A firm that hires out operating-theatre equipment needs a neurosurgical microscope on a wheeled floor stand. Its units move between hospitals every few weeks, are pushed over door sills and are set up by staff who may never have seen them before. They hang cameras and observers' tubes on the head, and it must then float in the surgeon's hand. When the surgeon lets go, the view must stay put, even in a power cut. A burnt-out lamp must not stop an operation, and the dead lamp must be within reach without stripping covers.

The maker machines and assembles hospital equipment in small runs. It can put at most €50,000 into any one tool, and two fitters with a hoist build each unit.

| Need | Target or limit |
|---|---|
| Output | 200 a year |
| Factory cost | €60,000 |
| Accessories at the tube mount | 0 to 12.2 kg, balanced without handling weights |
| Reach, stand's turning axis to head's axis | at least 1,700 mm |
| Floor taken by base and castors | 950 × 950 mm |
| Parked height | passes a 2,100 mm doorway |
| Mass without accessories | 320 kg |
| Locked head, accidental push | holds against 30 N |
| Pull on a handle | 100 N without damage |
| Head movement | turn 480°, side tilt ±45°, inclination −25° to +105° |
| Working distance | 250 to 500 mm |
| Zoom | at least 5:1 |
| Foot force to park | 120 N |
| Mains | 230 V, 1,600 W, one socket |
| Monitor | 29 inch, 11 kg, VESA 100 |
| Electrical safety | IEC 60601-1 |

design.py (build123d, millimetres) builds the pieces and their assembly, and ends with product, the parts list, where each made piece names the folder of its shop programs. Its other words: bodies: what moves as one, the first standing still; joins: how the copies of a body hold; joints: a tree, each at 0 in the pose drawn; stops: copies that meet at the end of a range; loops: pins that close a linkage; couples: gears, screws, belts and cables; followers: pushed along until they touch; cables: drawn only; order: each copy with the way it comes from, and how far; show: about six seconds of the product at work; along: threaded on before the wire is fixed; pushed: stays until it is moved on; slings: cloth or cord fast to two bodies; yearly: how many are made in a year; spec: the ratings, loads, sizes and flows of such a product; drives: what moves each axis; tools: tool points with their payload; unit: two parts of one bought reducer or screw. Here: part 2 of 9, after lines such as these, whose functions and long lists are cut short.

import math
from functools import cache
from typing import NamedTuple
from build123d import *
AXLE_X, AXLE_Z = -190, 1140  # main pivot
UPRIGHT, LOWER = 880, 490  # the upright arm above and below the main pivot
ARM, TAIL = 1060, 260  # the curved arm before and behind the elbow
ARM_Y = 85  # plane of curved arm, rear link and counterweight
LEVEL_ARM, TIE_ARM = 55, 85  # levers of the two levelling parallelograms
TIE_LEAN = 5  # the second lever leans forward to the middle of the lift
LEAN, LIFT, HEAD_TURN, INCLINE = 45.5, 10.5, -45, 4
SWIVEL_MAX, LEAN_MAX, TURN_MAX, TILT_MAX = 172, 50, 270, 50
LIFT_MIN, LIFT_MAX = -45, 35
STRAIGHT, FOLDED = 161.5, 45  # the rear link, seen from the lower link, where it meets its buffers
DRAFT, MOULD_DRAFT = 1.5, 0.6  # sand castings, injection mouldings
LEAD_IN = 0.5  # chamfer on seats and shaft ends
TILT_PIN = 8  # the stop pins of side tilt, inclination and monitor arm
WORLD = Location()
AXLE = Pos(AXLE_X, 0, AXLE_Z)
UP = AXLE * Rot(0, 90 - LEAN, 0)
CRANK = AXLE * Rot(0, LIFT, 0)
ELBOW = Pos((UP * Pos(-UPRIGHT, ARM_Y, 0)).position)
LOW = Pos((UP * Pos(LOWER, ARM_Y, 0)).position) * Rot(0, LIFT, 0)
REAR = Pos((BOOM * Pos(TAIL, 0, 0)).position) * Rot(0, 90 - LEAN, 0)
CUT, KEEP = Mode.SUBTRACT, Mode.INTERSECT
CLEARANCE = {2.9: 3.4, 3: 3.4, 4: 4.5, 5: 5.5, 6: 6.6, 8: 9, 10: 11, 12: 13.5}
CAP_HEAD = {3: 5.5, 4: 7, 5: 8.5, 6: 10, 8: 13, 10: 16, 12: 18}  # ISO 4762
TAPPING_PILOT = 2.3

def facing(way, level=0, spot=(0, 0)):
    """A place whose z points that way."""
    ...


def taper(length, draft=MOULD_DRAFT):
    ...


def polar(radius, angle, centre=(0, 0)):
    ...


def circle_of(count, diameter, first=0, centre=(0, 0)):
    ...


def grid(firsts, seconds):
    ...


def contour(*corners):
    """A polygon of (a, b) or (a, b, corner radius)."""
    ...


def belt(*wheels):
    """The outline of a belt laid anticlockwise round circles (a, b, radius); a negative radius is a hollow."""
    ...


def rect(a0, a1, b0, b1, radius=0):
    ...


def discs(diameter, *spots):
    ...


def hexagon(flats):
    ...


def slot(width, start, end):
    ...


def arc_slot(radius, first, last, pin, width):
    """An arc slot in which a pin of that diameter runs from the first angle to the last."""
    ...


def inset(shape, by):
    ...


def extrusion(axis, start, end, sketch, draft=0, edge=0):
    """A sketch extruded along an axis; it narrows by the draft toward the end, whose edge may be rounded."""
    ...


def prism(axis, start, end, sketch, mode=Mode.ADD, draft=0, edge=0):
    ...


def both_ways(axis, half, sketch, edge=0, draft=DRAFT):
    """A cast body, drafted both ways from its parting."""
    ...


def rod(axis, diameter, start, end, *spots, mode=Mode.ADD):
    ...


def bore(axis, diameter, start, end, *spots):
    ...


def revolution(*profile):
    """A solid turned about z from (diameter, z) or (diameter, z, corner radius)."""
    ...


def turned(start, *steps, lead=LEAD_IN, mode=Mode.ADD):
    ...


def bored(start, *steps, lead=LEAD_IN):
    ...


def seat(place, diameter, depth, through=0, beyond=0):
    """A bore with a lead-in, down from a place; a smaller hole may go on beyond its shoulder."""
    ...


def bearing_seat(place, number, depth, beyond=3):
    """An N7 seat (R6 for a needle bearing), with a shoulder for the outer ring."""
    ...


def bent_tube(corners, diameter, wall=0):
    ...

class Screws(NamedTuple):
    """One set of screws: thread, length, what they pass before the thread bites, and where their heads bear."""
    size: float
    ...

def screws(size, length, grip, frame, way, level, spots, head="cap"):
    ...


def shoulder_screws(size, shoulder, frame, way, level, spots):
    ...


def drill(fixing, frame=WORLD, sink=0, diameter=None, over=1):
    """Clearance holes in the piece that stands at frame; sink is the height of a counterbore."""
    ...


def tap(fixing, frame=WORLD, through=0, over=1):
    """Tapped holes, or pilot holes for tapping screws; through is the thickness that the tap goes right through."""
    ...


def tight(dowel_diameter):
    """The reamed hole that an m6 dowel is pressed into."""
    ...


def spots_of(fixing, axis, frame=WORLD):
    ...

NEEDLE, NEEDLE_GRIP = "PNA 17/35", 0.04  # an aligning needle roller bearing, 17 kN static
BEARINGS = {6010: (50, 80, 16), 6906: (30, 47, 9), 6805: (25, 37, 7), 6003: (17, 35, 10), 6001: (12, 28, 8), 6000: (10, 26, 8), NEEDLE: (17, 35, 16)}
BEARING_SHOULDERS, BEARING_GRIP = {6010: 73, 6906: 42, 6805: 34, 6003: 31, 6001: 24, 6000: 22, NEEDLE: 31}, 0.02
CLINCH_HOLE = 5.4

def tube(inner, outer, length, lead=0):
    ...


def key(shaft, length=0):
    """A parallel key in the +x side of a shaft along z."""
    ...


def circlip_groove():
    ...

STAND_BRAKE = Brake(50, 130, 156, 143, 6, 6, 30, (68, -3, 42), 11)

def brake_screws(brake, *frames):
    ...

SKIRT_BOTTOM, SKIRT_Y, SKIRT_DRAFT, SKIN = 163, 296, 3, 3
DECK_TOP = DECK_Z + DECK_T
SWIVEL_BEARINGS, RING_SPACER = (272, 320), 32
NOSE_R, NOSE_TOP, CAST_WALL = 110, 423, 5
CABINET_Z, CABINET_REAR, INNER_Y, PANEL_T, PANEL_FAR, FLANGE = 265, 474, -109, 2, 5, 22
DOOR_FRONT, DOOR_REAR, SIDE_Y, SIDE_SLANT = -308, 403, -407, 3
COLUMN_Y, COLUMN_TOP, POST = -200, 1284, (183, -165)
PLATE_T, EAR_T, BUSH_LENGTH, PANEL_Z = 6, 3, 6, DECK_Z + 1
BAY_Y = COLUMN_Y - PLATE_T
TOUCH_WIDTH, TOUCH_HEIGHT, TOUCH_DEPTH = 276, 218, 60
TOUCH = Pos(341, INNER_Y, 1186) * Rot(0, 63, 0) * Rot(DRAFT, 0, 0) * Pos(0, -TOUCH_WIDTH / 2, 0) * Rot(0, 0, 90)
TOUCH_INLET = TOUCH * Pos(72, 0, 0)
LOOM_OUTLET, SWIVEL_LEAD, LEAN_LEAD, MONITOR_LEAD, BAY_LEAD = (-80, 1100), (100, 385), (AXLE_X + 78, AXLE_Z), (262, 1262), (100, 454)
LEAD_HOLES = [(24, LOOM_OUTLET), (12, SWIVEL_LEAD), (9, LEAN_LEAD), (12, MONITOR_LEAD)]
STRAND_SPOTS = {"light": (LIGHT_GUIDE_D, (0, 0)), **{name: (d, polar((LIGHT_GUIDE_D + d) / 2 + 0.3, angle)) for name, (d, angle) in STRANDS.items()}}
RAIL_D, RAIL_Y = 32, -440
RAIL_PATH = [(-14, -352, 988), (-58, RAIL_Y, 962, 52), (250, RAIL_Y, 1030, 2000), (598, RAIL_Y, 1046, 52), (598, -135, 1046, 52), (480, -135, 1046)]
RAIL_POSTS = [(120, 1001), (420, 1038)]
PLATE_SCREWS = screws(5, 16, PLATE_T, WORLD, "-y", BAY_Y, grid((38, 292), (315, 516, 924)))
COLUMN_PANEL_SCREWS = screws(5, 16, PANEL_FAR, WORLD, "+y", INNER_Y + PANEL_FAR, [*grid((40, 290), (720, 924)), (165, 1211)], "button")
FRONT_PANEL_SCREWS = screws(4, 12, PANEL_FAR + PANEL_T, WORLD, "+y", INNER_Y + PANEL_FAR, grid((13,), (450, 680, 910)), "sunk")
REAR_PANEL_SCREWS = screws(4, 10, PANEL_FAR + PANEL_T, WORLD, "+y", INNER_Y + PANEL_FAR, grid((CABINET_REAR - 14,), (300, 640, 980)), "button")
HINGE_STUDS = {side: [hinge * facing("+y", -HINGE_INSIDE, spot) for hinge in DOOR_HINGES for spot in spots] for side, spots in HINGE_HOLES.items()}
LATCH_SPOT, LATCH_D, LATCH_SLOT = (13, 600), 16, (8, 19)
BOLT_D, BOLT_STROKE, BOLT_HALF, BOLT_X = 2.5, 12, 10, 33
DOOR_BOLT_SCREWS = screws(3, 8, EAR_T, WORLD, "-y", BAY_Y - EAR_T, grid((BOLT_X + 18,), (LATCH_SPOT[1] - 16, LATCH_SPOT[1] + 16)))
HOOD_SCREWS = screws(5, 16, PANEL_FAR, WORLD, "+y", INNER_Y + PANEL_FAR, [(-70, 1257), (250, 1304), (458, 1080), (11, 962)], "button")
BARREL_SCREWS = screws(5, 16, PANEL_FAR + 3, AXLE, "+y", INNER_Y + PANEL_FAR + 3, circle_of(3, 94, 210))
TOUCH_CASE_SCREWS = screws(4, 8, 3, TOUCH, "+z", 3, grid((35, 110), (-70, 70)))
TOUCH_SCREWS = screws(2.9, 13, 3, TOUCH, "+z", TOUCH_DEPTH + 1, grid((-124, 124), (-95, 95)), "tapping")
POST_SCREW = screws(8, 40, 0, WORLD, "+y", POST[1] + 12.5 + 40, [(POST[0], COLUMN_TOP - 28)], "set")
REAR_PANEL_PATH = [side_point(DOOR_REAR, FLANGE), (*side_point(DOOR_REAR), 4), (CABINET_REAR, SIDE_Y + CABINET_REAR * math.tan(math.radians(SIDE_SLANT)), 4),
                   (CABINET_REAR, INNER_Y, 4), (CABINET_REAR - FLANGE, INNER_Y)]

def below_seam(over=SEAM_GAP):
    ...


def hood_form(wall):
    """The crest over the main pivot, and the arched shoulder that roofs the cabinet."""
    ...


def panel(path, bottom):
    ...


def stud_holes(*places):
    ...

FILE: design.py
def door_bolt():
    """A spring draws it back when no lamp burns."""
    with BuildPart() as piece:
        turned(-34, (12, -6 - BOLT_STROKE), (5, 4), (BOLT_D, 9.5), lead=0)
    return piece.part


def latch_body():
    with BuildPart() as piece:
        turned(-PANEL_FAR, (LATCH_D + 0.09, 0), (22, 3))
        turned(-PANEL_FAR, (5.1, -4), (10.1, 2), (8.1, 3), lead=0, mode=CUT)
    return piece.part


def latch_stud():
    """A hexagon key turns its cross pin behind the door's flange."""
    behind = DOOR_FRONT - PANEL_T - INNER_Y - PANEL_FAR - 1.55
    with BuildPart() as piece:
        turned(behind - 3, (5, -3.95), (10, 1.95), (8, 3), lead=0)
        rod("x", 3, -7.5, 7.5, (0, behind))
        bore("x", BOLT_D + 0.3, -3, 3, (0, BAY_Y - BOLT_HALF - INNER_Y - PANEL_FAR))  # for the door's bolt
        prism("z", -1, 3, hexagon(5), CUT)
    return piece.part


@cache
def make_rear_panel():
    with BuildPart() as piece:
        panel(REAR_PANEL_PATH, PANEL_Z)
        drill(REAR_PANEL_SCREWS, diameter=CLINCH_HOLE)
        stud_holes(EARTH_STUD, *HINGE_STUDS["panel"])
        for fixing in (FAN_SCREWS, INLET_SCREWS):
            drill(fixing)
        vents = [slot(5, (y - 30, z + 10 * k), (y + 30, z + 10 * k)) for y, z in FANS for k in range(-3, 4)]
        prism("x", CABINET_REAR - 3, CABINET_REAR + 1, Sketch() + vents + rect(INLET[0] - 15, INLET[0] + 15, INLET[1] - 30, INLET[1] + 30, 1), CUT)
    return piece.part


@cache
def make_inner_panel():
    far = [f for f in hood_form(0).faces().filter_by(Plane.XZ) if abs(f.center().Y - INNER_Y) < 1e-3]
    with BuildPart() as piece:
        extrude(far, PANEL_FAR, dir=(0, 1, 0))
        prism("y", INNER_Y, INNER_Y + PANEL_FAR, below_seam(), CUT)
        prism("y", INNER_Y, INNER_Y + PANEL_FAR, contour((0, DECK_TOP + 1), (204, DECK_TOP + 1, 4), (204, PANEL_Z), (CABINET_REAR, PANEL_Z), (CABINET_REAR, 1020), (0, 960)))
        bore("y", 64, INNER_Y, INNER_Y + PANEL_FAR, (AXLE_X, AXLE_Z))
        bore("y", 10, INNER_Y, INNER_Y + PANEL_FAR, *spots_of(POST_SCREW, "y"))
        for diameter, spot in (*LEAD_HOLES, (LATCH_D, LATCH_SPOT)):
            bore("y", diameter, INNER_Y, INNER_Y + PANEL_FAR, spot)
        for fixing in (COLUMN_PANEL_SCREWS, FRONT_PANEL_SCREWS, REAR_PANEL_SCREWS, HOOD_SCREWS, BARREL_SCREWS):
            drill(fixing)
    return piece.part


def loom_gland():
    """A split rubber insert that grips each strand of the loom."""
    return extrusion("z", 0, BUSH_LENGTH, discs(LEAD_HOLES[0][0] + 0.4) - [discs(d, spot) for d, spot in STRAND_SPOTS.values()])


@cache
def make_push_rail():
    with BuildPart() as piece:
        add(bent_tube(RAIL_PATH, RAIL_D, 2))
        bore("y", 16.2, RAIL_Y, SIDE_Y, *RAIL_POSTS)
    return piece.part


@cache
def make_rail_post():
    with BuildPart() as piece:
        turned(0, (16, SIDE_Y - RAIL_Y - 6))
        tap(screws(8, 20, CAST_WALL, WORLD, "-z", -CAST_WALL, [(0, 0)]))
    return piece.part


@cache
def make_rail_plug(tapped=True):
    with BuildPart() as piece:
        turned(-22, (RAIL_D - 4.2, 0), (RAIL_D, 2))
        if tapped:
            bore("z", 8, -22, 2)
    return piece.part


def make_rail_cap():
    return make_rail_plug(False)


def path_end(path, k):
    """A place at one end of a bent piece, with z pointing out of it."""
    end, before = Vector(*path[k][:3]), Vector(*path[1 if k == 0 else -2][:3])
    return Plane(end, z_dir=end - before).location


@cache
def touch_form(wall, past=0):
    w, h = (size / 2 - wall + taper(past) for size in (TOUCH_WIDTH, TOUCH_HEIGHT))
    return extrusion("z", TOUCH_DEPTH + past, wall, rect(-w, w, -h, h, 7 - wall), MOULD_DRAFT, 5 - wall)


def touch_posts(*profile):
    return [Pos(spot) * revolution(*profile) for spot in spots_of(TOUCH_SCREWS, "z", TOUCH)]


@cache
def make_touch_case():
    """The panel's screws bite into hollow posts, which are cored from behind."""
    seat_z, step_z = TOUCH_DEPTH - 2, TOUCH_DEPTH - 13
    with BuildPart() as piece:
        add(touch_form(0))
        add(touch_form(3, 1), mode=CUT)
        add(touch_posts((0, 1), (12.6, 1), (11, step_z), (7, step_z), (6.6, seat_z), (0, seat_z)))
        add(touch_posts((0, 0), (8, 0), (6.4, step_z - 2.5), (TAPPING_PILOT, step_z - 2.5), (TAPPING_PILOT, seat_z), (0, seat_z)), mode=CUT)
        drill(TOUCH_CASE_SCREWS, TOUCH)
        add(TOUCH.inverse() * TOUCH_INLET * tube(0, 22, 3), mode=CUT)
    return piece.part


@cache
def touch_panel():
    w, h = TOUCH_WIDTH / 2 - 3.5, TOUCH_HEIGHT / 2 - 3.5
    with BuildPart() as piece:
        prism("z", TOUCH_DEPTH - 2, TOUCH_DEPTH + 1, rect(-w, w, -h, h, 4))
        prism("z", TOUCH_DEPTH - 30, TOUCH_DEPTH - 2, rect(-116, 116, -88, 88, 3))
        prism("z", TOUCH_DEPTH, TOUCH_DEPTH + 1, rect(-106, 106, -70, 88), CUT)
        rod("z", 12, TOUCH_DEPTH, TOUCH_DEPTH + 2.5, *grid((-75, -45, -15, 15, 45, 75), (-87,)))  # keys for light and balance
        drill(TOUCH_SCREWS, TOUCH)
    return piece.part


@cache
def glass(width, height, thickness=1):
    return extrusion("z", 0, thickness, rect(-width / 2, width / 2, -height / 2, height / 2))


# ---------------------------------------------------------------- lamp bay and supplies

class Unit(NamedTuple):
    """A cased unit on the equipment plate, with an ear at each side."""
    width: float
    height: float
    depth: float
    centres: list

    def places(self):
        return [facing("-y", BAY_Y, centre) for centre in self.centres]

    def ears(self):
        return screws(4, 8, EAR_T, WORLD, "+z", EAR_T, grid((-self.width / 2 - 6, self.width / 2 + 6), (0,)))


LAMP_X = 324  # both lamps and their screws lie within the door's opening
LAMP = Unit(120, 120, 140, [(LAMP_X, 600), (LAMP_X, 832)])
CHANGER = Unit(100, 110, 140, [(LAMP_X, 716)])
LAMP_SUPPLY = Unit(190, 110, 90, [(160, 524), (160, 688)])
DC_SUPPLY = Unit(190, 100, 60, [(160, 385)])
COMPUTER = Unit(120, 180, 110, [(368, 420)])
UNITS = [LAMP, CHANGER, LAMP_SUPPLY, DC_SUPPLY, COMPUTER]
UNIT_SCREWS = Screws(4, 8, EAR_T, [p for unit in UNITS for p in unit.ears().within(*unit.places()).places])
FANS, FAN_SIZE, INLET = [(-275, z) for _, z in LAMP.centres], 92, (-160, 380)
FAN_HOLES = grid((-41.25, 41.25), (-41.25, 41.25))
FAN_SCREWS = screws(4, 10, PANEL_T, WORLD, "+x", CABINET_REAR, [(y + a, z + b) for y, z in FANS for a, b in FAN_HOLES], "button")
INLET_SCREWS = screws(3, 8, PANEL_T, WORLD, "+x", CABINET_REAR, grid((INLET[0] - 20, INLET[0] + 20), (INLET[1],)), "button")
EARTH_STUD = facing("-x", CABINET_REAR, (INLET[0], INLET[1] - 60))  # pressed in, so that nothing undoes it from outside
LUG_T = 0.8
EARTH_STACK = (PANEL_T, PANEL_T + LUG_T, PANEL_T + LUG_T + 3.2, PANEL_T + 2 * LUG_T + 3.2)  # toothed washer, nut, lug, nut
CHASSIS_SCREWS = screws(4, 6, 0, WORLD, "-y", BAY_Y, grid((412, 434), (316,)))
BOARD_SIZE, BOARD_T, BOARD_HOLES, BOARD_LIFT = (84, 60), 1.6, grid((-25, 25), (-25, 25)), 10
# Each lead has a keyed socket of its own
AXIS_SOCKETS = {"bus in": (-11, -23.5), "bus out": (11, 23.5), "computer": (-15, 26), "display": (32.5, -24), "lamp": (38, -24),
                **{f"drive {k}": (-38, 18.5 * (k - 2)) for k in (1, 2, 3)}, **{f"brake {k}": (38, 8.5 * k - 13.5) for k in (1, 2, 3)},
                **{f"fan {k}": (26 + 6 * k, 24.5) for k in (1, 2)}, **{f"sensor {k}": (8 * k - 23, -15) for k in (1, 2)}}
OPTICS_SOCKETS = {"bus in": AXIS_SOCKETS["bus in"], "right grip": (15.5, -26.5), "left grip": (4.5, -26.5), "camera": (32.5, 26),
                  **{name: (10.5 * k - 15.75, 26.5) for k, name in enumerate(("zoom 2", "splitter", "zoom 1", "focus"))},
                  **{name: (-38.5, 13 * k - 13) for k, name in enumerate(("balance A", "balance B", "iris"))},
                  **{name: (38.5, 10 * k - 20) for k, name in enumerate(("knob 3", "knob 2", "knob 1", "readout", "knob 4"))},
                  **{f"laser {k}": (32.5, 7 * k + 2) for k in (1, 2)}}
STAND_BOARD = facing("-y", BAY_Y - BOARD_LIFT, (150, 850))
BOARD_PILLARS = screws(3, 6, 0, WORLD, "+z", -BOARD_LIFT, BOARD_HOLES)
BOARD_SCREWS = screws(3, 6, BOARD_T, WORLD, "+z", BOARD_T, BOARD_HOLES)


@cache
def make_equipment_plate():
    with BuildPart() as piece:
        prism("y", COLUMN_Y, BAY_Y, rect(30, 444, 305, 935, 8))
        drill(PLATE_SCREWS)
        tap(UNIT_SCREWS, through=PLATE_T)
        tap(CHASSIS_SCREWS, through=PLATE_T)
        tap(DOOR_BOLT_SCREWS, through=PLATE_T)
        tap(BOARD_PILLARS.within(STAND_BOARD), through=PLATE_T)
        bore("y", 24, COLUMN_Y, BAY_Y, BAY_LEAD)
    return piece.part


@cache
def cased(width, height, depth, louvres=0):
    with BuildPart() as piece:
        prism("z", 0, depth, rect(-width / 2, width / 2, -height / 2, height / 2, 3))
        prism("z", 0, EAR_T, rect(-width / 2 - 12, width / 2 + 12, -12, 12, 3))
        drill(Unit(width, height, depth, []).ears(), over=0)
        for k in range(louvres):
            y = (k - (louvres - 1) / 2) * 12
            prism("z", depth - 3, depth, rect(-width / 2 + 15, width / 2 - 15, y - 2.5, y + 2.5), CUT)
    return piece.part


@cache
def fan():
    with BuildPart() as piece:
        prism("z", 0, 25, rect(-FAN_SIZE / 2, FAN_SIZE / 2, -FAN_SIZE / 2, FAN_SIZE / 2, 4))
        bore("z", FAN_SIZE - 4, 0, 25)
        rod("z", 36, 2, 25)
        for k in range(7):
            add(Rot(0, 0, 360 * k / 7) * Pos(31, 0, 13) * Rot(35, 0, 0) * extrusion("z", -0.6, 0.6, rect(-16, 14, -9, 9)))
        bore("z", 4, 0, 12, *FAN_HOLES)
    return piece.part


@cache
def mains_inlet():
    """IEC 60320 C14, with two fuses and a two-pole switch; it stands behind the panel."""
    with BuildPart() as piece:
        prism("z", 0, -6, rect(-32, 32, -25, 25, 3))
        prism("z", 3, -22, rect(-29.5, 29.5, -14.5, 14.5, 2))
        prism("z", 3, -14, contour((24, -12, 2), (24, 12, 2), (12, 12), (8, 7), (8, -7), (12, -12)), CUT)
        prism("z", 3, 6, rect(-24, -10, -10, 10, 2))
        bore("z", 3, -6, 0, (0, -20), (0, 20))
    return piece.part


@cache
def nut(size):
    with BuildPart() as piece:
        prism("z", 0, 0.8 * size, hexagon(CAP_HEAD[size]))
        bore("z", size, 0, size)
    return piece.part


def bare_board():
    with BuildPart() as piece:
        prism("z", 0, BOARD_T, rect(-BOARD_SIZE[0] / 2, BOARD_SIZE[0] / 2, -BOARD_SIZE[1] / 2, BOARD_SIZE[1] / 2))
        bore("z", 3.2, 0, BOARD_T, *BOARD_HOLES)
    return piece.part


@cache
def make_axis_board():
    return bare_board()


@cache
def make_optics_board():
    return bare_board()


# ---------------------------------------------------------------- monitor and its arm

MONITOR_ARMS, MONITOR_ANGLES, MONITOR_TILT = (380, 320), (3, -93, -153), 3
MONITOR_RANGES = [(-120, 10), (-30, 110), (-60, 60), (-15, 5)]
KNUCKLE_D, KNUCKLE_STOP_R, FRICTION_T, POST_TOP = 70, 27, 2, 1337
KNUCKLE_PIN, KNUCKLE_SEAT, KNUCKLE_BUSH, KNUCKLE_CAP = 30, 24, (34, 25), (48, 7)
MONITOR_ARM_HEIGHTS = ((0, 33), (11, 48), (0, 19))  # each link above its friction washer
MONITOR_CHANNELS = ((12, 18), (34, 31))  # width and depth; the inner arm's is narrow, since the screen twists that arm
MONITOR_SIZE, MONITOR_AHEAD = (720, 448, 42), 148
ARM_1 = Pos(*POST, POST_TOP + FRICTION_T) * Rot(0, 0, MONITOR_ANGLES[0])
ARM_2 = Pos((ARM_1 * Pos(MONITOR_ARMS[0], 0, MONITOR_ARM_HEIGHTS[0][1] + FRICTION_T)).position) * Rot(0, 0, MONITOR_ANGLES[1])
SWIVEL_PLATE = Pos((ARM_2 * Pos(MONITOR_ARMS[1], 0, MONITOR_ARM_HEIGHTS[1][1] + FRICTION_T)).position) * Rot(0, 0, MONITOR_ANGLES[2])
KNUCKLES = [ARM_1, ARM_2, SWIVEL_PLATE]
TILT_PIVOT = (42, 248)
VESA = SWIVEL_PLATE * Pos(TILT_PIVOT[0], 0, TILT_PIVOT[1]) * Rot(0, -MONITOR_TILT, 0)
VESA_X = 26
PIN_TOP = KNUCKLE_BUSH[1] + 1  # the cap leaves this millimetre to the wave spring
KNUCKLE_SCREW = screws(8, 20, KNUCKLE_CAP[1], WORLD, "+z", PIN_TOP + KNUCKLE_CAP[1], [(0, 0)], "sunk")
KNUCKLE_STOP = Pos(-KNUCKLE_STOP_R, 0, -18)
TILT_HEAD_SCREWS = screws(6, 20, 8, SWIVEL_PLATE, "+z", MONITOR_ARM_HEIGHTS[2][1] + 8, grid((42,), (-26, 26)))
VESA_SCREWS = screws(4, 10, 3, VESA, "-x", VESA_X - 3, grid((-50, 50), (-50, 50)))  # VESA 100


def knuckle_above(k, height):
    """The turning half of a friction pivot: a bush, a pocket for spring and cap, and the groove of its stop."""
    low, high = MONITOR_RANGES[k]
    seat(facing("-z"), *KNUCKLE_BUSH, KNUCKLE_CAP[0] + 1, height)
    prism("z", 0, 7, arc_slot(KNUCKLE_STOP_R, 180 - high, 180 - low, TILT_PIN, TILT_PIN + 1), CUT)


def knuckle_below(k, frame):
    place = frame.inverse() * KNUCKLES[k]
    seat(place * Pos(0, 0, -FRICTION_T), KNUCKLE_PIN - 0.06, KNUCKLE_SEAT)
    add(place * KNUCKLE_STOP * tube(0, tight(TILT_PIN), 18), mode=CUT)


@cache
def make_knuckle_pin():
    with BuildPart() as piece:
        turned(-FRICTION_T - KNUCKLE_SEAT, (KNUCKLE_PIN, PIN_TOP))
        tap(KNUCKLE_SCREW)
    return piece.part


@cache
def make_knuckle_cap():
    with BuildPart() as piece:
        turned(PIN_TOP, (KNUCKLE_CAP[0], PIN_TOP + KNUCKLE_CAP[1]))
        drill(KNUCKLE_SCREW)
    return piece.part


@cache
def make_monitor_post():
    frame = Pos(*POST, 0)
    with BuildPart() as piece:
        turned(COLUMN_TOP - 50, (24.97, COLUMN_TOP), (44, 1314), (KNUCKLE_D, POST_TOP))
        knuckle_below(0, frame)
    return piece.part

def monitor_arm(k):
    length, (low, high), (wide, deep) = MONITOR_ARMS[k], MONITOR_ARM_HEIGHTS[k], MONITOR_CHANNELS[k]
    r = KNUCKLE_D / 2
    with BuildPart() as piece:
        prism("z", low, high, belt((0, 0, r), (55, -45, -22), (length - 55, -45, -22), (length, 0, r), (length - 55, 45, -22), (55, 45, -22)))
        rod("z", KNUCKLE_D, 0, high)
        prism("z", low, low + deep, slot(wide, (70, 0), (length - 70, 0)), CUT)  # cable channel
        knuckle_above(k, high)
        knuckle_below(k + 1, KNUCKLES[k])
    return piece.part


@cache
def make_inner_monitor_arm():
    return monitor_arm(0)


@cache
def make_outer_monitor_arm():
    return monitor_arm(1)


@cache
def make_monitor_swivel():
    high = MONITOR_ARM_HEIGHTS[2][1]
    with BuildPart() as piece:
        prism("z", 0, high, contour((-58, -44, 30), (128, -72, 14), (128, 72, 14), (-58, 44, 30)))
        prism("z", 0, high, contour((70, -44, 8), (112, -50, 8), (112, 50, 8), (70, 44, 8)), CUT)
        rod("z", KNUCKLE_CAP[0], high, KNUCKLE_BUSH[1])
        knuckle_above(2, high)
        tap(TILT_HEAD_SCREWS, SWIVEL_PLATE)
    return piece.part


def make_friction_washer():
    return tube(KNUCKLE_PIN + 0.4, 44, FRICTION_T)


@cache
def tilt_head_stem():
    foot, (x, z) = MONITOR_ARM_HEIGHTS[2][1], TILT_PIVOT
    with BuildPart() as piece:
        prism("z", foot, foot + 8, rect(x - 14, x + 14, -36, 36, 4))
        prism("y", -16, 16, contour((x - 14, foot), (x + 14, foot), (x + 14, z + 14, 13), (x - 14, z + 14, 13)))
        bore("y", 10.1, -16, 16, TILT_PIVOT)
        prism("y", -16, 16, Pos(x, z) * arc_slot(30, 270 - MONITOR_RANGES[3][1] + MONITOR_TILT, 270 - MONITOR_RANGES[3][0] + MONITOR_TILT, 4, 4.2), CUT)
        drill(TILT_HEAD_SCREWS, SWIVEL_PLATE)
    return piece.part


@cache
def tilt_head_plate():
    with BuildPart() as piece:
        prism("x", VESA_X - 3, VESA_X, rect(-60, 60, -60, 60, 8))
        for side in (-1, 1):
            prism("y", 16 * side, 22 * side, contour((-12, -38, 8), (VESA_X, -46), (VESA_X, 30), (-12, 12, 10)))
        rod("y", 10, -22, 22)
        bore("y", tight(4), -22, 22, (0, -30))
        drill(VESA_SCREWS, VESA)
    return piece.part


@cache
def monitor():
    width, height, depth = MONITOR_SIZE
    front = MONITOR_AHEAD - TILT_PIVOT[0]
    with BuildPart() as piece:
        prism("x", front - depth, front, rect(-width / 2, width / 2, -height / 2, height / 2, 6), edge=3)
        prism("x", front - depth, VESA_X, rect(-270, 270, -170, 170, 30), draft=30)
        prism("x", front - 19, front - 18, rect(-width, width, -height, height) - rect(1 - width / 2, width / 2 - 1, 1 - height / 2, height / 2 - 1, 5), CUT)  # the bezel's seam
        prism("x", front - 1, front, rect(-width / 2 + 36, width / 2 - 36, -height / 2 + 56, height / 2 - 32), CUT)
        prism("x", front - 1, front, slot(18, (-75, 26 - height / 2), (75, 26 - height / 2)), CUT)
        rod("x", 13, front - 1, front + 1, *grid(range(-70, 71, 28), (26 - height / 2,)))
        tap(VESA_SCREWS, VESA)
    return piece.part


# ---------------------------------------------------------------- axes 2 and 3: main axle, upright and linkage

UP_NEAR, UP_FAR, UP_BOSS, UP_WALL, UP_COVER_T = -20, 35, -40, 7, 3
UP_COVERS = ((-790, -137), (122, 336))
UP_BEARINGS = (UP_BOSS + 3, UP_BOSS + 3 + 16 + RING_SPACER)
AXLE_SPACER, ANCHOR_Y, ANCHOR_T, STOP_R, STOP_PIN = 26, 53, 10, 62, 20
CRANK_NEAR, CRANK_FAR, CRANK_ARM_T = 110, 150, 22
CRANK_BEARINGS = (CRANK_FAR - 35, CRANK_FAR - 19)
# A circlip keeps each pair of outer rings on its shoulder, and with that the brake's air gap
UP_CIRCLIP, CRANK_CIRCLIP = facing("+y", UP_BEARINGS[1] + BEARINGS[6010][2]), facing("-y", CRANK_BEARINGS[0])
CRANK_STOP_ANGLE = 255
AXLE_SHAFT = AXLE * facing("+y") * Rot(0, 0, -90)
AXLE_KEYS, COLUMN_KEY = (UP_BOSS - 20, CRANK_FAR + 20), (-152, 70)  # the brakes' keys; place and length of the column's
AXLE_NUT_Y = CRANK_FAR + STAND_BRAKE.hub[2]
LEAN_BRAKE, LIFT_BRAKE = UP * facing("-y", UP_BOSS), CRANK * facing("+y", CRANK_FAR)
LEAN_BRAKE_SCREWS, LIFT_BRAKE_SCREWS = brake_screws(STAND_BRAKE, LEAN_BRAKE), brake_screws(STAND_BRAKE, LIFT_BRAKE)
ANCHOR_PIN = AXLE_SHAFT * facing("+x", -35, (0, ANCHOR_Y + ANCHOR_T / 2))
# The lean's slot is blind, and a shroud closes the gap from the plate to the upright and to the crank, so that no finger reaches a stop
LEAN_SLOT_DEPTH, SHROUD_GAP, SHROUD_WALL, SHROUD_EAR = 8, 1.5, 3, 4
LIFT_SLOT = (CRANK_STOP_ANGLE - LIFT_MAX, CRANK_STOP_ANGLE - LIFT_MIN)
LEAN_SHROUD_SCREWS = screws(4, 12, SHROUD_EAR, AXLE, "-y", ANCHOR_Y - SHROUD_EAR, [polar(67, a) for a in (10, 200)], "button")
LIFT_SHROUD_SCREWS = screws(4, 12, SHROUD_EAR, AXLE, "+y", ANCHOR_Y + ANCHOR_T + SHROUD_EAR, [polar(41, a) for a in (232, 300)], "button")
LEAN_STOP, LIFT_STOP = UP * facing("+y", 0, (-STOP_R, 0)), CRANK * facing("+y", 55, polar(STOP_R, CRANK_STOP_ANGLE))
PIVOTS = [UP * Pos(x, 0, 0) for x in (-UPRIGHT, LOWER)]
PIVOT_HALF, LUG, HUB_CAP_D = 47, 12, 100
PIVOT_BEARINGS = (ARM_Y - PIVOT_HALF + 3, ARM_Y + PIVOT_HALF - LUG)
BELL_Y, BELL_T, ROD_T = 73, 12, 8
TIE_SPOT = polar(TIE_ARM, 90 + TIE_LEAN)
ROD_EYE, ROD_SHIM = 17, 1  # both levelling rods run on ball bearings, whose inner rings are clamped on a shim
LEVEL_CLAMPS, CLAMP_HOLE = [(x, 0) for x in (-200, 200 - UPRIGHT)], 5.5  # each rod is screwed down by two holes while it is bored
PIVOT_END = PIVOT_BEARINGS[1] + 9
PIVOT_SHORT = 0.5  # the pins end just inside their outer bearings, so that the caps clamp the inner rings
PIVOT_SCREW = screws(10, 30, 11 + PIVOT_SHORT, WORLD, "+y", PIVOT_END + 11, [(0, 0)], "button")
COVER_BOSS_D, COVER_BOSS_T = 12, 12
UP_COVER_SPOTS = [(x, side * z) for x, z in ((-750, 46), (-177, 71), (142, 68), (310, 56)) for side in (-1, 1)]
UP_COVER_SCREWS = screws(4, 45, UP_FAR - 4 - UP_NEAR - UP_COVER_T - COVER_BOSS_T, UP, "+y", UP_FAR - 4, UP_COVER_SPOTS)
LOOM_ENTRY, LOOM_EXIT, WEIGHT_LEAD, TRIM_LEAD = (146, -43), (-632, 6), (405, 4), (388, 12)
LOOM_Y, BARREL_D, BARREL_EYE_ANGLE, UPRIGHT_EYE = -70, 176, -75, (-680, 35)  # the loom's two eyes
LOOM_EYES = [AXLE * Rot(0, 90 - BARREL_EYE_ANGLE, 0) * Pos(0, LOOM_Y, BARREL_D / 2), UP * facing("+y", UP_FAR, UPRIGHT_EYE) * Rot(0, 0, 90)]
EXIT_BUSH_Z = 61
# Under the upper cover a plate is screwed to both rims, which makes the upright a closed box against torsion
CLOSING_Y, CLOSING_T, CLOSING_ENDS = UP_NEAR + UP_COVER_T, 3, (UP_COVERS[0][0] + 8, UP_COVERS[0][1] - 8)
CLOSING_ROW = [(-772, 54), (-712, 59), (-658, 63), (-604, 66), (-550, 69), (-496, 72), (-442, 74), (-388, 76), (-334, 78), (-280, 79), (-226, 80), (-155, 81)]
CLOSING_SPOTS = [(x, side * z) for x, z in CLOSING_ROW for side in (-1, 1)]
CLOSING_SCREWS = screws(4, 12, CLOSING_T, UP, "-y", CLOSING_Y, CLOSING_SPOTS, "sunk")
RIB_X, RIB_Y = range(-720, -150, 130), 17
TRIM_SPOT, TRIM_PIN_D, TRIM_PIN_L = (TAIL, 64), 12, 130  # where crank and lower link carry the lean trim, and the crank's pin for it
# A pin locks upright and lower link while accessories are changed
PIN_ARM, PIN_D, PIN_STROKE, PIN_THREAD = 70, 10, 18, 16
LOCK_PIN = UP * facing("+y", 0, (LOWER - PIN_ARM, 0))
# Torque sleeves in the axle tell which way to trim. Two lie on either side of the lean brake's key and are wired in opposition, so that the levelling rod's
# moment and the lift's cancel; the one behind the lift brake reads the lift alone
AXLE_BORE, SENSOR_LENGTH, SENSOR_SPOTS = 22, 30, (-114, 85, -30)
LEVEL_FOOT = screws(10, 20, ROD_T + ROD_SHIM, AXLE, "+y", ANCHOR_Y + ANCHOR_T + ROD_SHIM + ROD_T, [(-LEVEL_ARM, 0)], "button")
LEVEL_HEAD = screws(10, 20, ROD_T + ROD_SHIM, ELBOW, "-y", BELL_Y - ROD_SHIM - ROD_T - ARM_Y, [(-LEVEL_ARM, 0)], "button")
LEVEL_ROD = AXLE * Pos(-LEVEL_ARM, BELL_Y - ROD_SHIM - ROD_T, 0) * Rot(0, 90 - LEAN, 0)
BRAKE_CAP_SCREWS = screws(4, 12, 3.2, WORLD, "+z", 81.2, [(0, CRANK_FAR - 7)], "button").within(CRANK, CRANK * Rot(0, 180, 0))
TONGUE_T = 20
TAIL_SCREW = shoulder_screws(10, 30, REAR, "+y", 19, [(0, 0)])
CRANK_SCREW = shoulder_screws(10, 20, REAR, "+y", 44, [(UPRIGHT, 0)])
LOWER_SCREW = shoulder_screws(10, 60, REAR, "-y", -38, [(UPRIGHT + LOWER, 0)])
LINK_D, LINK_WALL, EYE_D, EYE_NECK = 40, 2, 54, 62


@cache
def make_main_axle():
    """It stands still in the column."""
    start, end = COLUMN_Y - 13, AXLE_NUT_Y + 13
    with BuildPart() as piece:
        turned(start, (50, INNER_Y), (62, UP_BOSS - STAND_BRAKE.hub[2]), (50, end))
        bored(start, (AXLE_BORE, end))
        add([Pos(0, 0, z) * key(50) for z in AXLE_KEYS], mode=CUT)
        add(Pos(0, 0, COLUMN_KEY[0]) * key(50, COLUMN_KEY[1]), mode=CUT)
        add(AXLE_SHAFT.inverse() * ANCHOR_PIN * tube(0, tight(8), 70), mode=CUT)
    return piece.part


def make_axle_spacer():
    return tube(50.1, 58, AXLE_SPACER, LEAD_IN)


@cache
def make_barrel():
    with BuildPart() as piece:
        start = INNER_Y + PANEL_FAR
        turned(start, (BARREL_D, UP_BOSS - 2))
        bored(start, (64, start + 3), (168, UP_BOSS - 2))
        drill(BARREL_SCREWS, AXLE * facing("+y"))
        bore("z", 9, start, start + 3, (LEAN_LEAD[0] - AXLE_X, 0))
        add((AXLE * facing("+y")).inverse() * LOOM_EYES[0] * extrusion("z", -8, 1, discs(6)), mode=CUT)
    return piece.part


@cache
def anchor_blank():
    with BuildPart() as piece:
        prism("y", ANCHOR_Y, ANCHOR_Y + ANCHOR_T, discs(2 * STOP_R + 48) & rect(-74, 74, -100, 100))
        prism("y", ANCHOR_Y, ANCHOR_Y + ANCHOR_T, discs(49.3) + arc_slot(STOP_R, *LIFT_SLOT, STOP_PIN, STOP_PIN + 2), CUT)
    return piece.part


@cache
def make_anchor_plate():
    """Fast on the axle: the foot of the levelling rod, and the stops of both arm axes.."""
    with BuildPart() as piece:
        add(anchor_blank())
        prism("y", ANCHOR_Y, ANCHOR_Y + ANCHOR_T, discs(50.02) + slot(8.01, (0, -35), (0, 35)), CUT)
        prism("y", ANCHOR_Y, ANCHOR_Y + LEAN_SLOT_DEPTH, arc_slot(STOP_R, 90 - LEAN_MAX, 90 + LEAN_MAX, STOP_PIN, STOP_PIN + 2), CUT)
        for fixing in (LEVEL_FOOT, LEAN_SHROUD_SCREWS, LIFT_SHROUD_SCREWS):
            tap(fixing, AXLE, through=ANCHOR_T)
    return piece.part


@cache
def make_lean_shroud():
    inside = 2 * STOP_R + STOP_PIN + 5
    with BuildPart() as piece:
        prism("y", ANCHOR_Y - SHROUD_EAR, ANCHOR_Y, discs(20, *spots_of(LEAN_SHROUD_SCREWS, "y", AXLE)))
        prism("y", UP_FAR + SHROUD_GAP, ANCHOR_Y, discs(inside + 2 * SHROUD_WALL) - discs(inside))
        drill(LEAN_SHROUD_SCREWS, AXLE)
    return piece.part


@cache
def make_lift_shroud():
    face, inside = ANCHOR_Y + ANCHOR_T, arc_slot(STOP_R, LIFT_SLOT[0] - 3, LIFT_SLOT[1] + 3, STOP_PIN, STOP_PIN + 4)
    with BuildPart() as piece:
        prism("y", face, face + SHROUD_EAR, discs(17, *spots_of(LIFT_SHROUD_SCREWS, "y", AXLE)))
        prism("y", face, CRANK_NEAR - SHROUD_GAP, inset(inside, -SHROUD_WALL) - inside)
        drill(LIFT_SHROUD_SCREWS, AXLE)
    return piece.part


def upright_outline():
    half = [(LOWER + 58, 54, 50), (60, 91, 3000), (-450, 84, 6000), (-UPRIGHT - 53, 49, 46)]
    return contour(*half, *[(x, -z, r) for x, z, r in half[::-1]])


@cache
def upright_outside():
    with BuildPart() as piece:
        prism("y", UP_NEAR, UP_FAR, upright_outline(), draft=DRAFT, edge=8)
        prism("y", UP_NEAR, UP_NEAR + 14.5, upright_outline() & rect(-66, -14, -100, -80))  # where the runner is milled off
        prism("y", UP_NEAR, UP_BOSS, discs(172), draft=4)
        prism("y", UP_NEAR, UP_BOSS + 4, Rot(0, 0, 136) * rect(70, 114, -15, 15, 5), draft=4)
    return piece.part


@cache
def upright_room():
    """The hollow that the loom runs through, open under both covers.."""
    plan = (inset(upright_outline(), UP_WALL + 1) & rect(-UPRIGHT + 62, LOWER - 62, -100, 100)) - discs(108) - discs(22, *UP_COVER_SPOTS) - discs(12, *CLOSING_SPOTS)
    with BuildPart() as piece:
        prism("y", UP_NEAR + UP_WALL, UP_FAR - UP_WALL, plan)
        for start, end in UP_COVERS:
            prism("y", UP_NEAR - 20, UP_NEAR + UP_WALL, plan & rect(start + 8, end - 8, -100, 100))
        for k, x in enumerate(RIB_X):
            add(Pos(x, 0, 0) * Rot(0, 35 * (-1) ** k, 0) * extrusion("y", RIB_Y, UP_FAR, rect(-4, 4, -120, 120)), mode=CUT)
        bore("y", 26, UP_NEAR, UP_FAR, (LOWER - PIN_ARM, 0))
        bore("y", 2 * STOP_PIN, UP_NEAR, UP_FAR, (-STOP_R, 0))
        rod("y", 68, UP_BOSS, UP_FAR)
        rod("y", 24, UP_NEAR, UP_FAR, (-UPRIGHT, 0), (LOWER, 0))
    return piece.part


@cache
def make_upright():
    with BuildPart() as piece:
        add(upright_outside())
        add(upright_room(), mode=CUT)
        for start, end in UP_COVERS:
            prism("y", UP_NEAR, UP_NEAR + UP_COVER_T, rect(start, end, -100, 100), CUT)
        prism("y", CLOSING_Y, CLOSING_Y + CLOSING_T, rect(*CLOSING_ENDS, -100, 100), CUT)
        tap(CLOSING_SCREWS, UP)
        bore("y", 6, UP_FAR - UP_WALL, UP_FAR, UPRIGHT_EYE)
        bearing_seat(facing("+y", UP_FAR), 6010, UP_FAR - UP_BEARINGS[0])
        add(UP_CIRCLIP * circlip_groove(), mode=CUT)
        for x in (-UPRIGHT, LOWER):
            seat(facing("+y", UP_FAR, (x, 0)), 29.96, UP_FAR - UP_NEAR)
        tap(LEAN_BRAKE_SCREWS, UP)
        drill(UP_COVER_SCREWS, UP, sink=5)
        bore("y", COVER_BOSS_D + 0.5, UP_NEAR, UP_NEAR + UP_COVER_T + COVER_BOSS_T, *UP_COVER_SPOTS)
        bore("y", tight(STOP_PIN), -2, UP_FAR, (-STOP_R, 0))
        bore("y", PIN_THREAD, UP_NEAR, UP_FAR, (LOWER - PIN_ARM, 0))
        bore("z", 25, 40, 90, LOOM_EXIT)
        bore("z", 11, -90, -30, WEIGHT_LEAD, TRIM_LEAD)
    return piece.part


@cache
def make_closing_plate():
    with BuildPart() as piece:
        prism("y", CLOSING_Y, CLOSING_Y + CLOSING_T, upright_outline() & rect(CLOSING_ENDS[0] + 0.5, CLOSING_ENDS[1] - 0.5, -100, 100))
        bore("y", COVER_BOSS_D + 1, UP_NEAR, UP_FAR, *UP_COVER_SPOTS)
        drill(CLOSING_SCREWS, UP)
    return piece.part


@cache
def lock_pin_body():
    with BuildPart() as piece:
        turned(UP_NEAR, (PIN_THREAD, UP_FAR))
        prism("z", UP_NEAR - 4, UP_NEAR, hexagon(22))
        turned(UP_NEAR - 4, (PIN_D + 0.05, -12), (13, PIN_STROKE - 6), (PIN_D + 0.05, UP_FAR), lead=0, mode=CUT)
    return piece.part


@cache
def lock_pin():
    knob = UP_NEAR - 5 - PIN_STROKE
    with BuildPart() as piece:
        turned(knob - 12, (25, knob), lead=2)
        turned(knob, (PIN_D, -12), (12.8, -6), (PIN_D, UP_FAR), lead=0)
    return piece.part


def torque_sensor():
    return tube(12, AXLE_BORE - 0.1, SENSOR_LENGTH, LEAD_IN)


def entry_gland():
    with BuildPart() as piece:
        turned(-UP_COVER_T, (25.8, 0), (36, 3), (31, 12))
        bored(-UP_COVER_T, (23, 12), lead=1)
    return piece.part


def upright_cover(k):
    start, end = UP_COVERS[k]
    with BuildPart() as piece:
        prism("y", UP_NEAR, UP_NEAR + UP_COVER_T, upright_outline() & rect(start + 1, end - 1, -100, 100))
        bore("y", 26, UP_NEAR, UP_FAR, LOOM_ENTRY)
    return piece.part


@cache
def make_upper_cover():
    return upright_cover(0)


@cache
def make_lower_cover():
    return upright_cover(1)


@cache
def make_cover_boss():
    """Bonded to the inside of a cover, so that no screw shows.."""
    with BuildPart() as piece:
        turned(0, (COVER_BOSS_D, COVER_BOSS_T))
        bore("z", 4, 0, COVER_BOSS_T)
    return piece.part


@cache
def make_pivot_pin():
    """Elbow and lower pivot."""
    with BuildPart() as piece:
        turned(UP_NEAR - 4, (42, UP_NEAR), (30, PIVOT_END - PIVOT_SHORT))
        tap(PIVOT_SCREW, facing("+y"))
    return piece.part


@cache
def make_hub_cap():
    return revolution((44, 0), (HUB_CAP_D, 0), (HUB_CAP_D, 5), (HUB_CAP_D - 4, 7), (0, 7), (0, 4.5), (44, 4.5))


@cache
def make_pivot_cap():
    with BuildPart() as piece:
        turned(PIVOT_END, (35, PIVOT_END + 5), (HUB_CAP_D + 12, PIVOT_END + 11))
        bore("z", CLEARANCE[10], PIVOT_END, PIVOT_END + 11)
    return piece.part


def pivot_spacer(start, end):
    return tube(30.1, 35, end - start, 0.3)


def make_pivot_washer():
    return pivot_spacer(UP_FAR, PIVOT_BEARINGS[0])


def make_near_spacer():
    return pivot_spacer(PIVOT_BEARINGS[0] + 9, BELL_Y)


def make_far_spacer():
    return pivot_spacer(BELL_Y + 9, PIVOT_BEARINGS[1])


def make_long_spacer():
    return pivot_spacer(PIVOT_BEARINGS[0] + 9, PIVOT_BEARINGS[1])


@cache
def make_lift_crank():
    """It stays parallel to the curved arm, and brings the lift to its brake."""
    with BuildPart() as piece:
        prism("y", CRANK_NEAR, CRANK_NEAR + CRANK_ARM_T, belt((0, 0, STAND_BRAKE.flange / 2), (TAIL, 0, 24), (*TRIM_SPOT, 18), (205, 68, -30)))
        rod("y", STAND_BRAKE.flange, CRANK_NEAR, CRANK_FAR)
        prism("y", CRANK_NEAR, CRANK_NEAR + CRANK_ARM_T, belt((125, 0, 32), (205, 0, 16)), CUT)
        bearing_seat(facing("-y", CRANK_NEAR), 6010, CRANK_FAR - 3 - CRANK_NEAR)
        add(CRANK_CIRCLIP * circlip_groove(), mode=CUT)
        bearing_seat(facing("-y", CRANK_NEAR, (TAIL, 0)), 6001, 19)
        bore("y", tight(STOP_PIN), CRANK_NEAR, CRANK_FAR, polar(STOP_R, CRANK_STOP_ANGLE))
        bore("y", tight(TRIM_PIN_D), CRANK_NEAR, CRANK_FAR, TRIM_SPOT)
        tap(LIFT_BRAKE_SCREWS, CRANK)
        tap(BRAKE_CAP_SCREWS, CRANK)
    return piece.part


@cache
def make_brake_cap():
    with BuildPart() as piece:
        add(revolution((162.4, -14), (162.4, 14), (154, 22), (154, 50, 6), (76, 72), (0, 72), (0, 69), (74, 69), (148, 48), (148, 20), (156.4, 12), (156.4, -14)))
        drill(BRAKE_CAP_SCREWS, LIFT_BRAKE)
    return piece.part


@cache
def make_level_rod():
    """Wide against buckling, and necked where it passes the axle and the elbow.."""
    half = [(28, 20, -14), (80, 20, -14), (200, 0.5, 16)]
    edge = [(-x, z, r) for x, z, r in half] + [(x - UPRIGHT, z, r) for x, z, r in half[::-1]]
    with BuildPart() as piece:
        prism("y", 0, ROD_T, belt((0, 0, ROD_EYE), *edge, (-UPRIGHT, 0, ROD_EYE), *[(x, -z, r) for x, z, r in edge[::-1]]))
        for x in (0, -UPRIGHT):
            seat(facing("+y", ROD_T, (x, 0)), BEARINGS[6000][1] - BEARING_GRIP, ROD_T)
        bore("y", CLAMP_HOLE, 0, ROD_T, *LEVEL_CLAMPS)
    return piece.part


def rod_shim():
    return tube(10.1, 15, ROD_SHIM)


@cache
def make_bell_crank():
    near = BELL_Y - ARM_Y
    with BuildPart() as piece:
        prism("y", near, near + BELL_T, belt((0, 0, 30), (*TIE_SPOT, 11), (-36, 34, -12), (-LEVEL_ARM, 0, 11)))
        bearing_seat(facing("-y", near), 6906, 9)
        tap(LEVEL_HEAD, ELBOW, through=BELL_T)
        tap(TIE_ROOT, ELBOW, through=BELL_T)
    return piece.part


@cache
def make_link_tube():
    with BuildPart() as piece:
        rod("x", LINK_D, EYE_NECK, UPRIGHT + LOWER - EYE_NECK)
        bore("x", LINK_D - 2 * LINK_WALL, 0, UPRIGHT + LOWER)
        bore("y", 24.2, -LINK_D, LINK_D, (UPRIGHT, 0))
    return piece.part


@cache
def link_end():
    """The turned blank of both ends of the rear link: a ball on a neck, and a spigot for the tube."""
    r, waist = EYE_D / 2, math.sqrt(EYE_D ** 2 - LINK_D ** 2) / 2
    with BuildPart() as piece:
        Sphere(r, rotation=(0, 0, 90))
        turned(waist - 1, (LINK_D, EYE_NECK), (LINK_D - 2 * LINK_WALL - 0.2, EYE_NECK + 20), lead=0)
    return piece.part


FORK_FRAME, EYE_FRAME = REAR * facing("+x"), REAR * facing("-x", UPRIGHT + LOWER)


@cache
def make_link_fork():
    with BuildPart() as piece:
        add(link_end())
        prism("x", -EYE_D, EYE_D, rect(-TONGUE_T / 2 - 1, TONGUE_T / 2 + 1, -EYE_D, EYE_NECK - 8, 8), CUT)
        drill(TAIL_SCREW._replace(grip=12), FORK_FRAME, sink=8, diameter=12.05)
        tap(TAIL_SCREW, FORK_FRAME, through=16)
    return piece.part


@cache
def make_link_eye():
    with BuildPart() as piece:
        add(link_end())
        prism("y", -20.5, 20.5, rect(-EYE_D, EYE_D, -EYE_D, 100), KEEP)
        bearing_seat(facing("+y", 20.5), NEEDLE, 28.5, 13)
    return piece.part


@cache
def make_link_boss():
    with BuildPart() as piece:
        turned(-22.5, (24, 24))
        bore("z", 10, -22.5, 24)
    return piece.part


# ---------------------------------------------------------------- counterweight

CROSS_HEAD, LINK_HALF, LINK_SLOT = 355, 37, 22
SCREW_Z, GUIDE_D, GUIDE_END, END_PLATE_T = -54, 25, 690, 12
GUIDES, GUIDE_SOCKET = [(0, SCREW_Z + side * 32) for side in (1, -1)], 50
GUIDE_L = GUIDE_END - CROSS_HEAD + GUIDE_SOCKET - 2
# The weight is a short carriage with a stack of plates on each side; they pass the link's head at one end of the travel, and the motor at the other.
# It stands where it balances the head as drawn, and runs out 20 mm for each kg that is added, up to the rated load
WEIGHT_X, CARRIAGE_L, CARRIAGE_SIDE, CARRIAGE_Z, DISC_T, DISCS = 360, 70, 40, (-131, 45), 20, 3
WEIGHT, WEIGHT_END = LOW * Pos(WEIGHT_X, 0, 0), WEIGHT_X + CARRIAGE_L
WEIGHT_HALF = CARRIAGE_SIDE + (DISCS + 1) * DISC_T
DISC_PLACES = [WEIGHT * Pos(0, face - k * DISC_T, 0) for face in (WEIGHT_HALF - DISC_T, -CARRIAGE_SIDE) for k in range(1, DISCS + 1)]
SHELL_PILLAR, SHELL_START, KEEL_START, KEEL_HALF, KEEL_Z = 90, 275, 380, 61, -184
SHELL_HALF = LINK_HALF + SHELL_PILLAR + SKIN
SHELL_NOSE, SHELL_WINDOW = -18, (40, -112, 62)  # the cover closes round the link's head, and its roof slopes under the folded rear link
NUT_T, NUT_L, NUT_SCREW_Y, KEEL_LEAD_Z = 8, 20, 27, -156
WEIGHT_TRAVEL = (CROSS_HEAD - WEIGHT_X, GUIDE_END - WEIGHT_END - NUT_T)
TIE_BOLT_L, TIE_NUT_SINK = 2 * WEIGHT_HALF, 10
TIE_SPOTS = grid((CARRIAGE_L / 2,), (20, -110))
CHEEK_CLAMPS = [(-30, -95), (120, -50)]  # the inner cheek is screwed down by two holes while it is counterbored
TIE_BOLTS = screws(10, TIE_BOLT_L, TIE_BOLT_L - DISC_T, WEIGHT, "-y", -WEIGHT_HALF, TIE_SPOTS)
TIE_NUTS = [place * Pos(0, 0, -TIE_NUT_SINK) for place in TIE_BOLTS.places]
GUIDE_SCREWS = screws(8, 25, END_PLATE_T, LOW, "+x", GUIDE_END + END_PLATE_T, GUIDES)
GUIDE_BOLT_DEPTH = 28  # a bolt goes across each guide rod, so that the weight hangs on steel in shear
GUIDE_BOLTS = screws(8, 60, 28 + GUIDE_D / 2, LOW, "+y", 28, [(CROSS_HEAD - GUIDE_BOLT_DEPTH, z) for _, z in GUIDES])
SKID_Y, SKID_T, SKID_Z, SKID_ENDS, SKID_TOE, SKID_RUBBER = -63, 10, -186, (372, 768), (238, -158), 6
SKID_SCREWS = screws(8, 50, SKID_T - SKID_Y - LINK_HALF, LOW, "-y", SKID_Y - SKID_T, grid((SKID_TOE[0] + 16,), (-38, -68)))
SKID_TONGUE = KEEL_HALF - SKIN - 0.5
SKID_HEEL = 32
SKID_END_SCREW = screws(6, 30, SKID_T - SKID_Y - SKID_TONGUE, LOW, "-y", SKID_Y - SKID_T, [(GUIDE_END + END_PLATE_T / 2, -160)])
BUFFER_D, BUFFER_T = 25, 12
BUFFERS = [LOW * Pos(TAIL, 0, 0) * Rot(0, -angle, 0) * facing(way, side * (LINK_D / 2 + BUFFER_T), (reach, 0))
           for angle, reach, way, side in ((STRAIGHT, 247, "+z", 1), (FOLDED, 88, "-z", -1))]

WEIGHT_MOTOR_SCREWS = screws(4, 14, END_PLATE_T - 4, LOW, "-x", GUIDE_END + 4, circle_of(4, 34, 45, (0, SCREW_Z)))
NUT_SCREWS = screws(5, 20, NUT_T, LOW, "+x", WEIGHT_END + NUT_T, grid((-NUT_SCREW_Y, NUT_SCREW_Y), (SCREW_Z,)), "sunk")
END_ARMS = (92, -117)  # the end plate's arms reach the cover above and below the plates' tails
SHELL_SPOTS = [(SHELL_START + 25, SCREW_Z), *grid((GUIDE_END + END_PLATE_T / 2,), END_ARMS)]
SHELL_PILLARS = Screws(5, 10, 0, [LOW * facing(s + "y", way * LINK_HALF, SHELL_SPOTS[0]) for s, way in (("-", -1), ("+", 1))])
SPOT_FACE = 0.5  # a true seat for each screw in the formed wall
SHELL_SCREWS = {side: screws(5, 12, SKIN - SPOT_FACE, LOW, s + "y", side * (SHELL_HALF - SPOT_FACE), SHELL_SPOTS, "button") for s, side in (("-", -1), ("+", 1))}
SWITCH_SPOT = (0, 14)
SWITCH_REACH = NUT_T - 2  # its face stands 2 before the carriage at the end of the travel
END_SWITCH = LOW * facing("-x", GUIDE_END - SWITCH_REACH, SWITCH_SPOT)
TRIM_FOOT_D, TRIM_FOOT_T, TRIM_FOOT_Y, LINK_PAD = 76, 8, LINK_HALF + 1, LINK_HALF + 3  # the trim pivot's flange lies in a recess of the far cheek
TRIM_FOOT_SCREWS = screws(6, 20, TRIM_FOOT_T, LOW, "+y", TRIM_FOOT_Y + TRIM_FOOT_T, circle_of(4, 60, 45, TRIM_SPOT))
TRIM_EYE_SPOT = (165, 25)


@cache
def lower_link_outside():
    """It is light, so that the mass which balances the arm is in the weights that move.."""
    head = CROSS_HEAD - 5
    outline = belt((0, 0, 45), (head - GUIDE_SOCKET, -72, 40), (head, -104, 8), (head, 50, 8), (*TRIM_SPOT, 50), (130, 150, -100), (0, 39, 45))
    with BuildPart() as piece:
        add(both_ways("y", LINK_HALF, outline, edge=4))
        add(both_ways("y", PIVOT_HALF, belt((0, 0, 49), (0, PIN_ARM, 15))))
        add(both_ways("y", LINK_PAD, discs(40, (TAIL, 0))))
        prism("y", 0, LINK_PAD, discs(TRIM_FOOT_D + 12, TRIM_SPOT), draft=DRAFT)
    return piece.part


@cache
def lower_link_room():
    """The slot of the rear link, with a flat for one buffer and a ramp for the other."""
    wall, top = CROSS_HEAD - GUIDE_SOCKET - 8, 120
    slope, foot = math.tan(math.radians(FOLDED)), TAIL + (LINK_D / 2 + BUFFER_T) / math.sin(math.radians(FOLDED))
    with BuildPart() as piece:
        prism("y", -LINK_SLOT, LINK_SLOT, contour((0, -30), (wall, -97, 12), (wall, (wall - foot) * slope, 12), (foot + top / slope, top), (-55, top), (-55, 0), (0, 0)) - discs(106))
        add(LOW.inverse() * BUFFERS[0] * extrusion("z", 0, -BUFFER_T - LINK_D / 2, rect(-22, 22, -LINK_SLOT, LINK_SLOT)))
        rod("y", 38, -PIVOT_HALF, PIVOT_HALF)
    return piece.part


@cache
def make_lower_link():
    with BuildPart() as piece:
        add(lower_link_outside())
        add(lower_link_room(), mode=CUT)
        prism("y", -60, 60, rect(CROSS_HEAD, CROSS_HEAD + 10, -200, 100), CUT)
        bearing_seat(facing("-y", -PIVOT_HALF), 6906, 2 * PIVOT_HALF - 3)
        drill(LOWER_SCREW._replace(grip=20), LOW, sink=4, diameter=12.05)
        tap(LOWER_SCREW, LOW, through=LINK_PAD - LINK_SLOT)
        bore("x", GUIDE_D, CROSS_HEAD - GUIDE_SOCKET, CROSS_HEAD, *GUIDES)
        drill(GUIDE_BOLTS._replace(grip=28), LOW, sink=10, diameter=8.2)
        tap(GUIDE_BOLTS, LOW, through=LINK_HALF - GUIDE_D / 2, over=6)
        bore("y", PIN_D + 0.2, -PIVOT_HALF, -LINK_SLOT, (0, PIN_ARM))
        tap(SKID_SCREWS, LOW, through=LINK_HALF - LINK_SLOT)
        tap(SHELL_PILLARS, LOW)
        seat(facing("+y", LINK_PAD, TRIM_SPOT), TRIM_FOOT_D, LINK_PAD - TRIM_FOOT_Y)
        tap(TRIM_FOOT_SCREWS, LOW, through=TRIM_FOOT_Y - LINK_SLOT)
        bore("y", 6, LINK_SLOT, LINK_HALF, TRIM_EYE_SPOT)
    return piece.part


@cache
def guide_rod():
    with BuildPart() as piece:
        turned(0, (GUIDE_D - 0.01, GUIDE_L))
        bore("z", 8, 0, 20)
        bore("y", 8.2, -GUIDE_D, GUIDE_D, (0, GUIDE_END - CROSS_HEAD + GUIDE_BOLT_DEPTH))
    return piece.part


def threaded_rod(fixing):
    return revolution((0, 0), (fixing.size, 0), (fixing.size, 0.6 - fixing.length), (fixing.size - 1.2, -fixing.length), (0, -fixing.length))


def buffer():
    return revolution((0, 0), (BUFFER_D, 0), (BUFFER_D - 4, -BUFFER_T), (0, -BUFFER_T))


@cache
def make_skid():
    """It runs along the keel, and lands on the deck's horn or the nose before a cover can.."""
    (front, rear), back = SKID_ENDS, SHELL_START - 2
    with BuildPart() as piece:
        prism("y", SKID_Y - SKID_T, SKID_Y, contour((SKID_TOE[0], -26, 8), SKID_TOE, (front, SKID_Z, SKID_HEEL), (rear, SKID_Z, SKID_HEEL), (rear, -143, 8), (back, -143, 16), (back, -26, 8)))
        drill(SKID_SCREWS, LOW)
        drill(SKID_END_SCREW, LOW)
    return piece.part
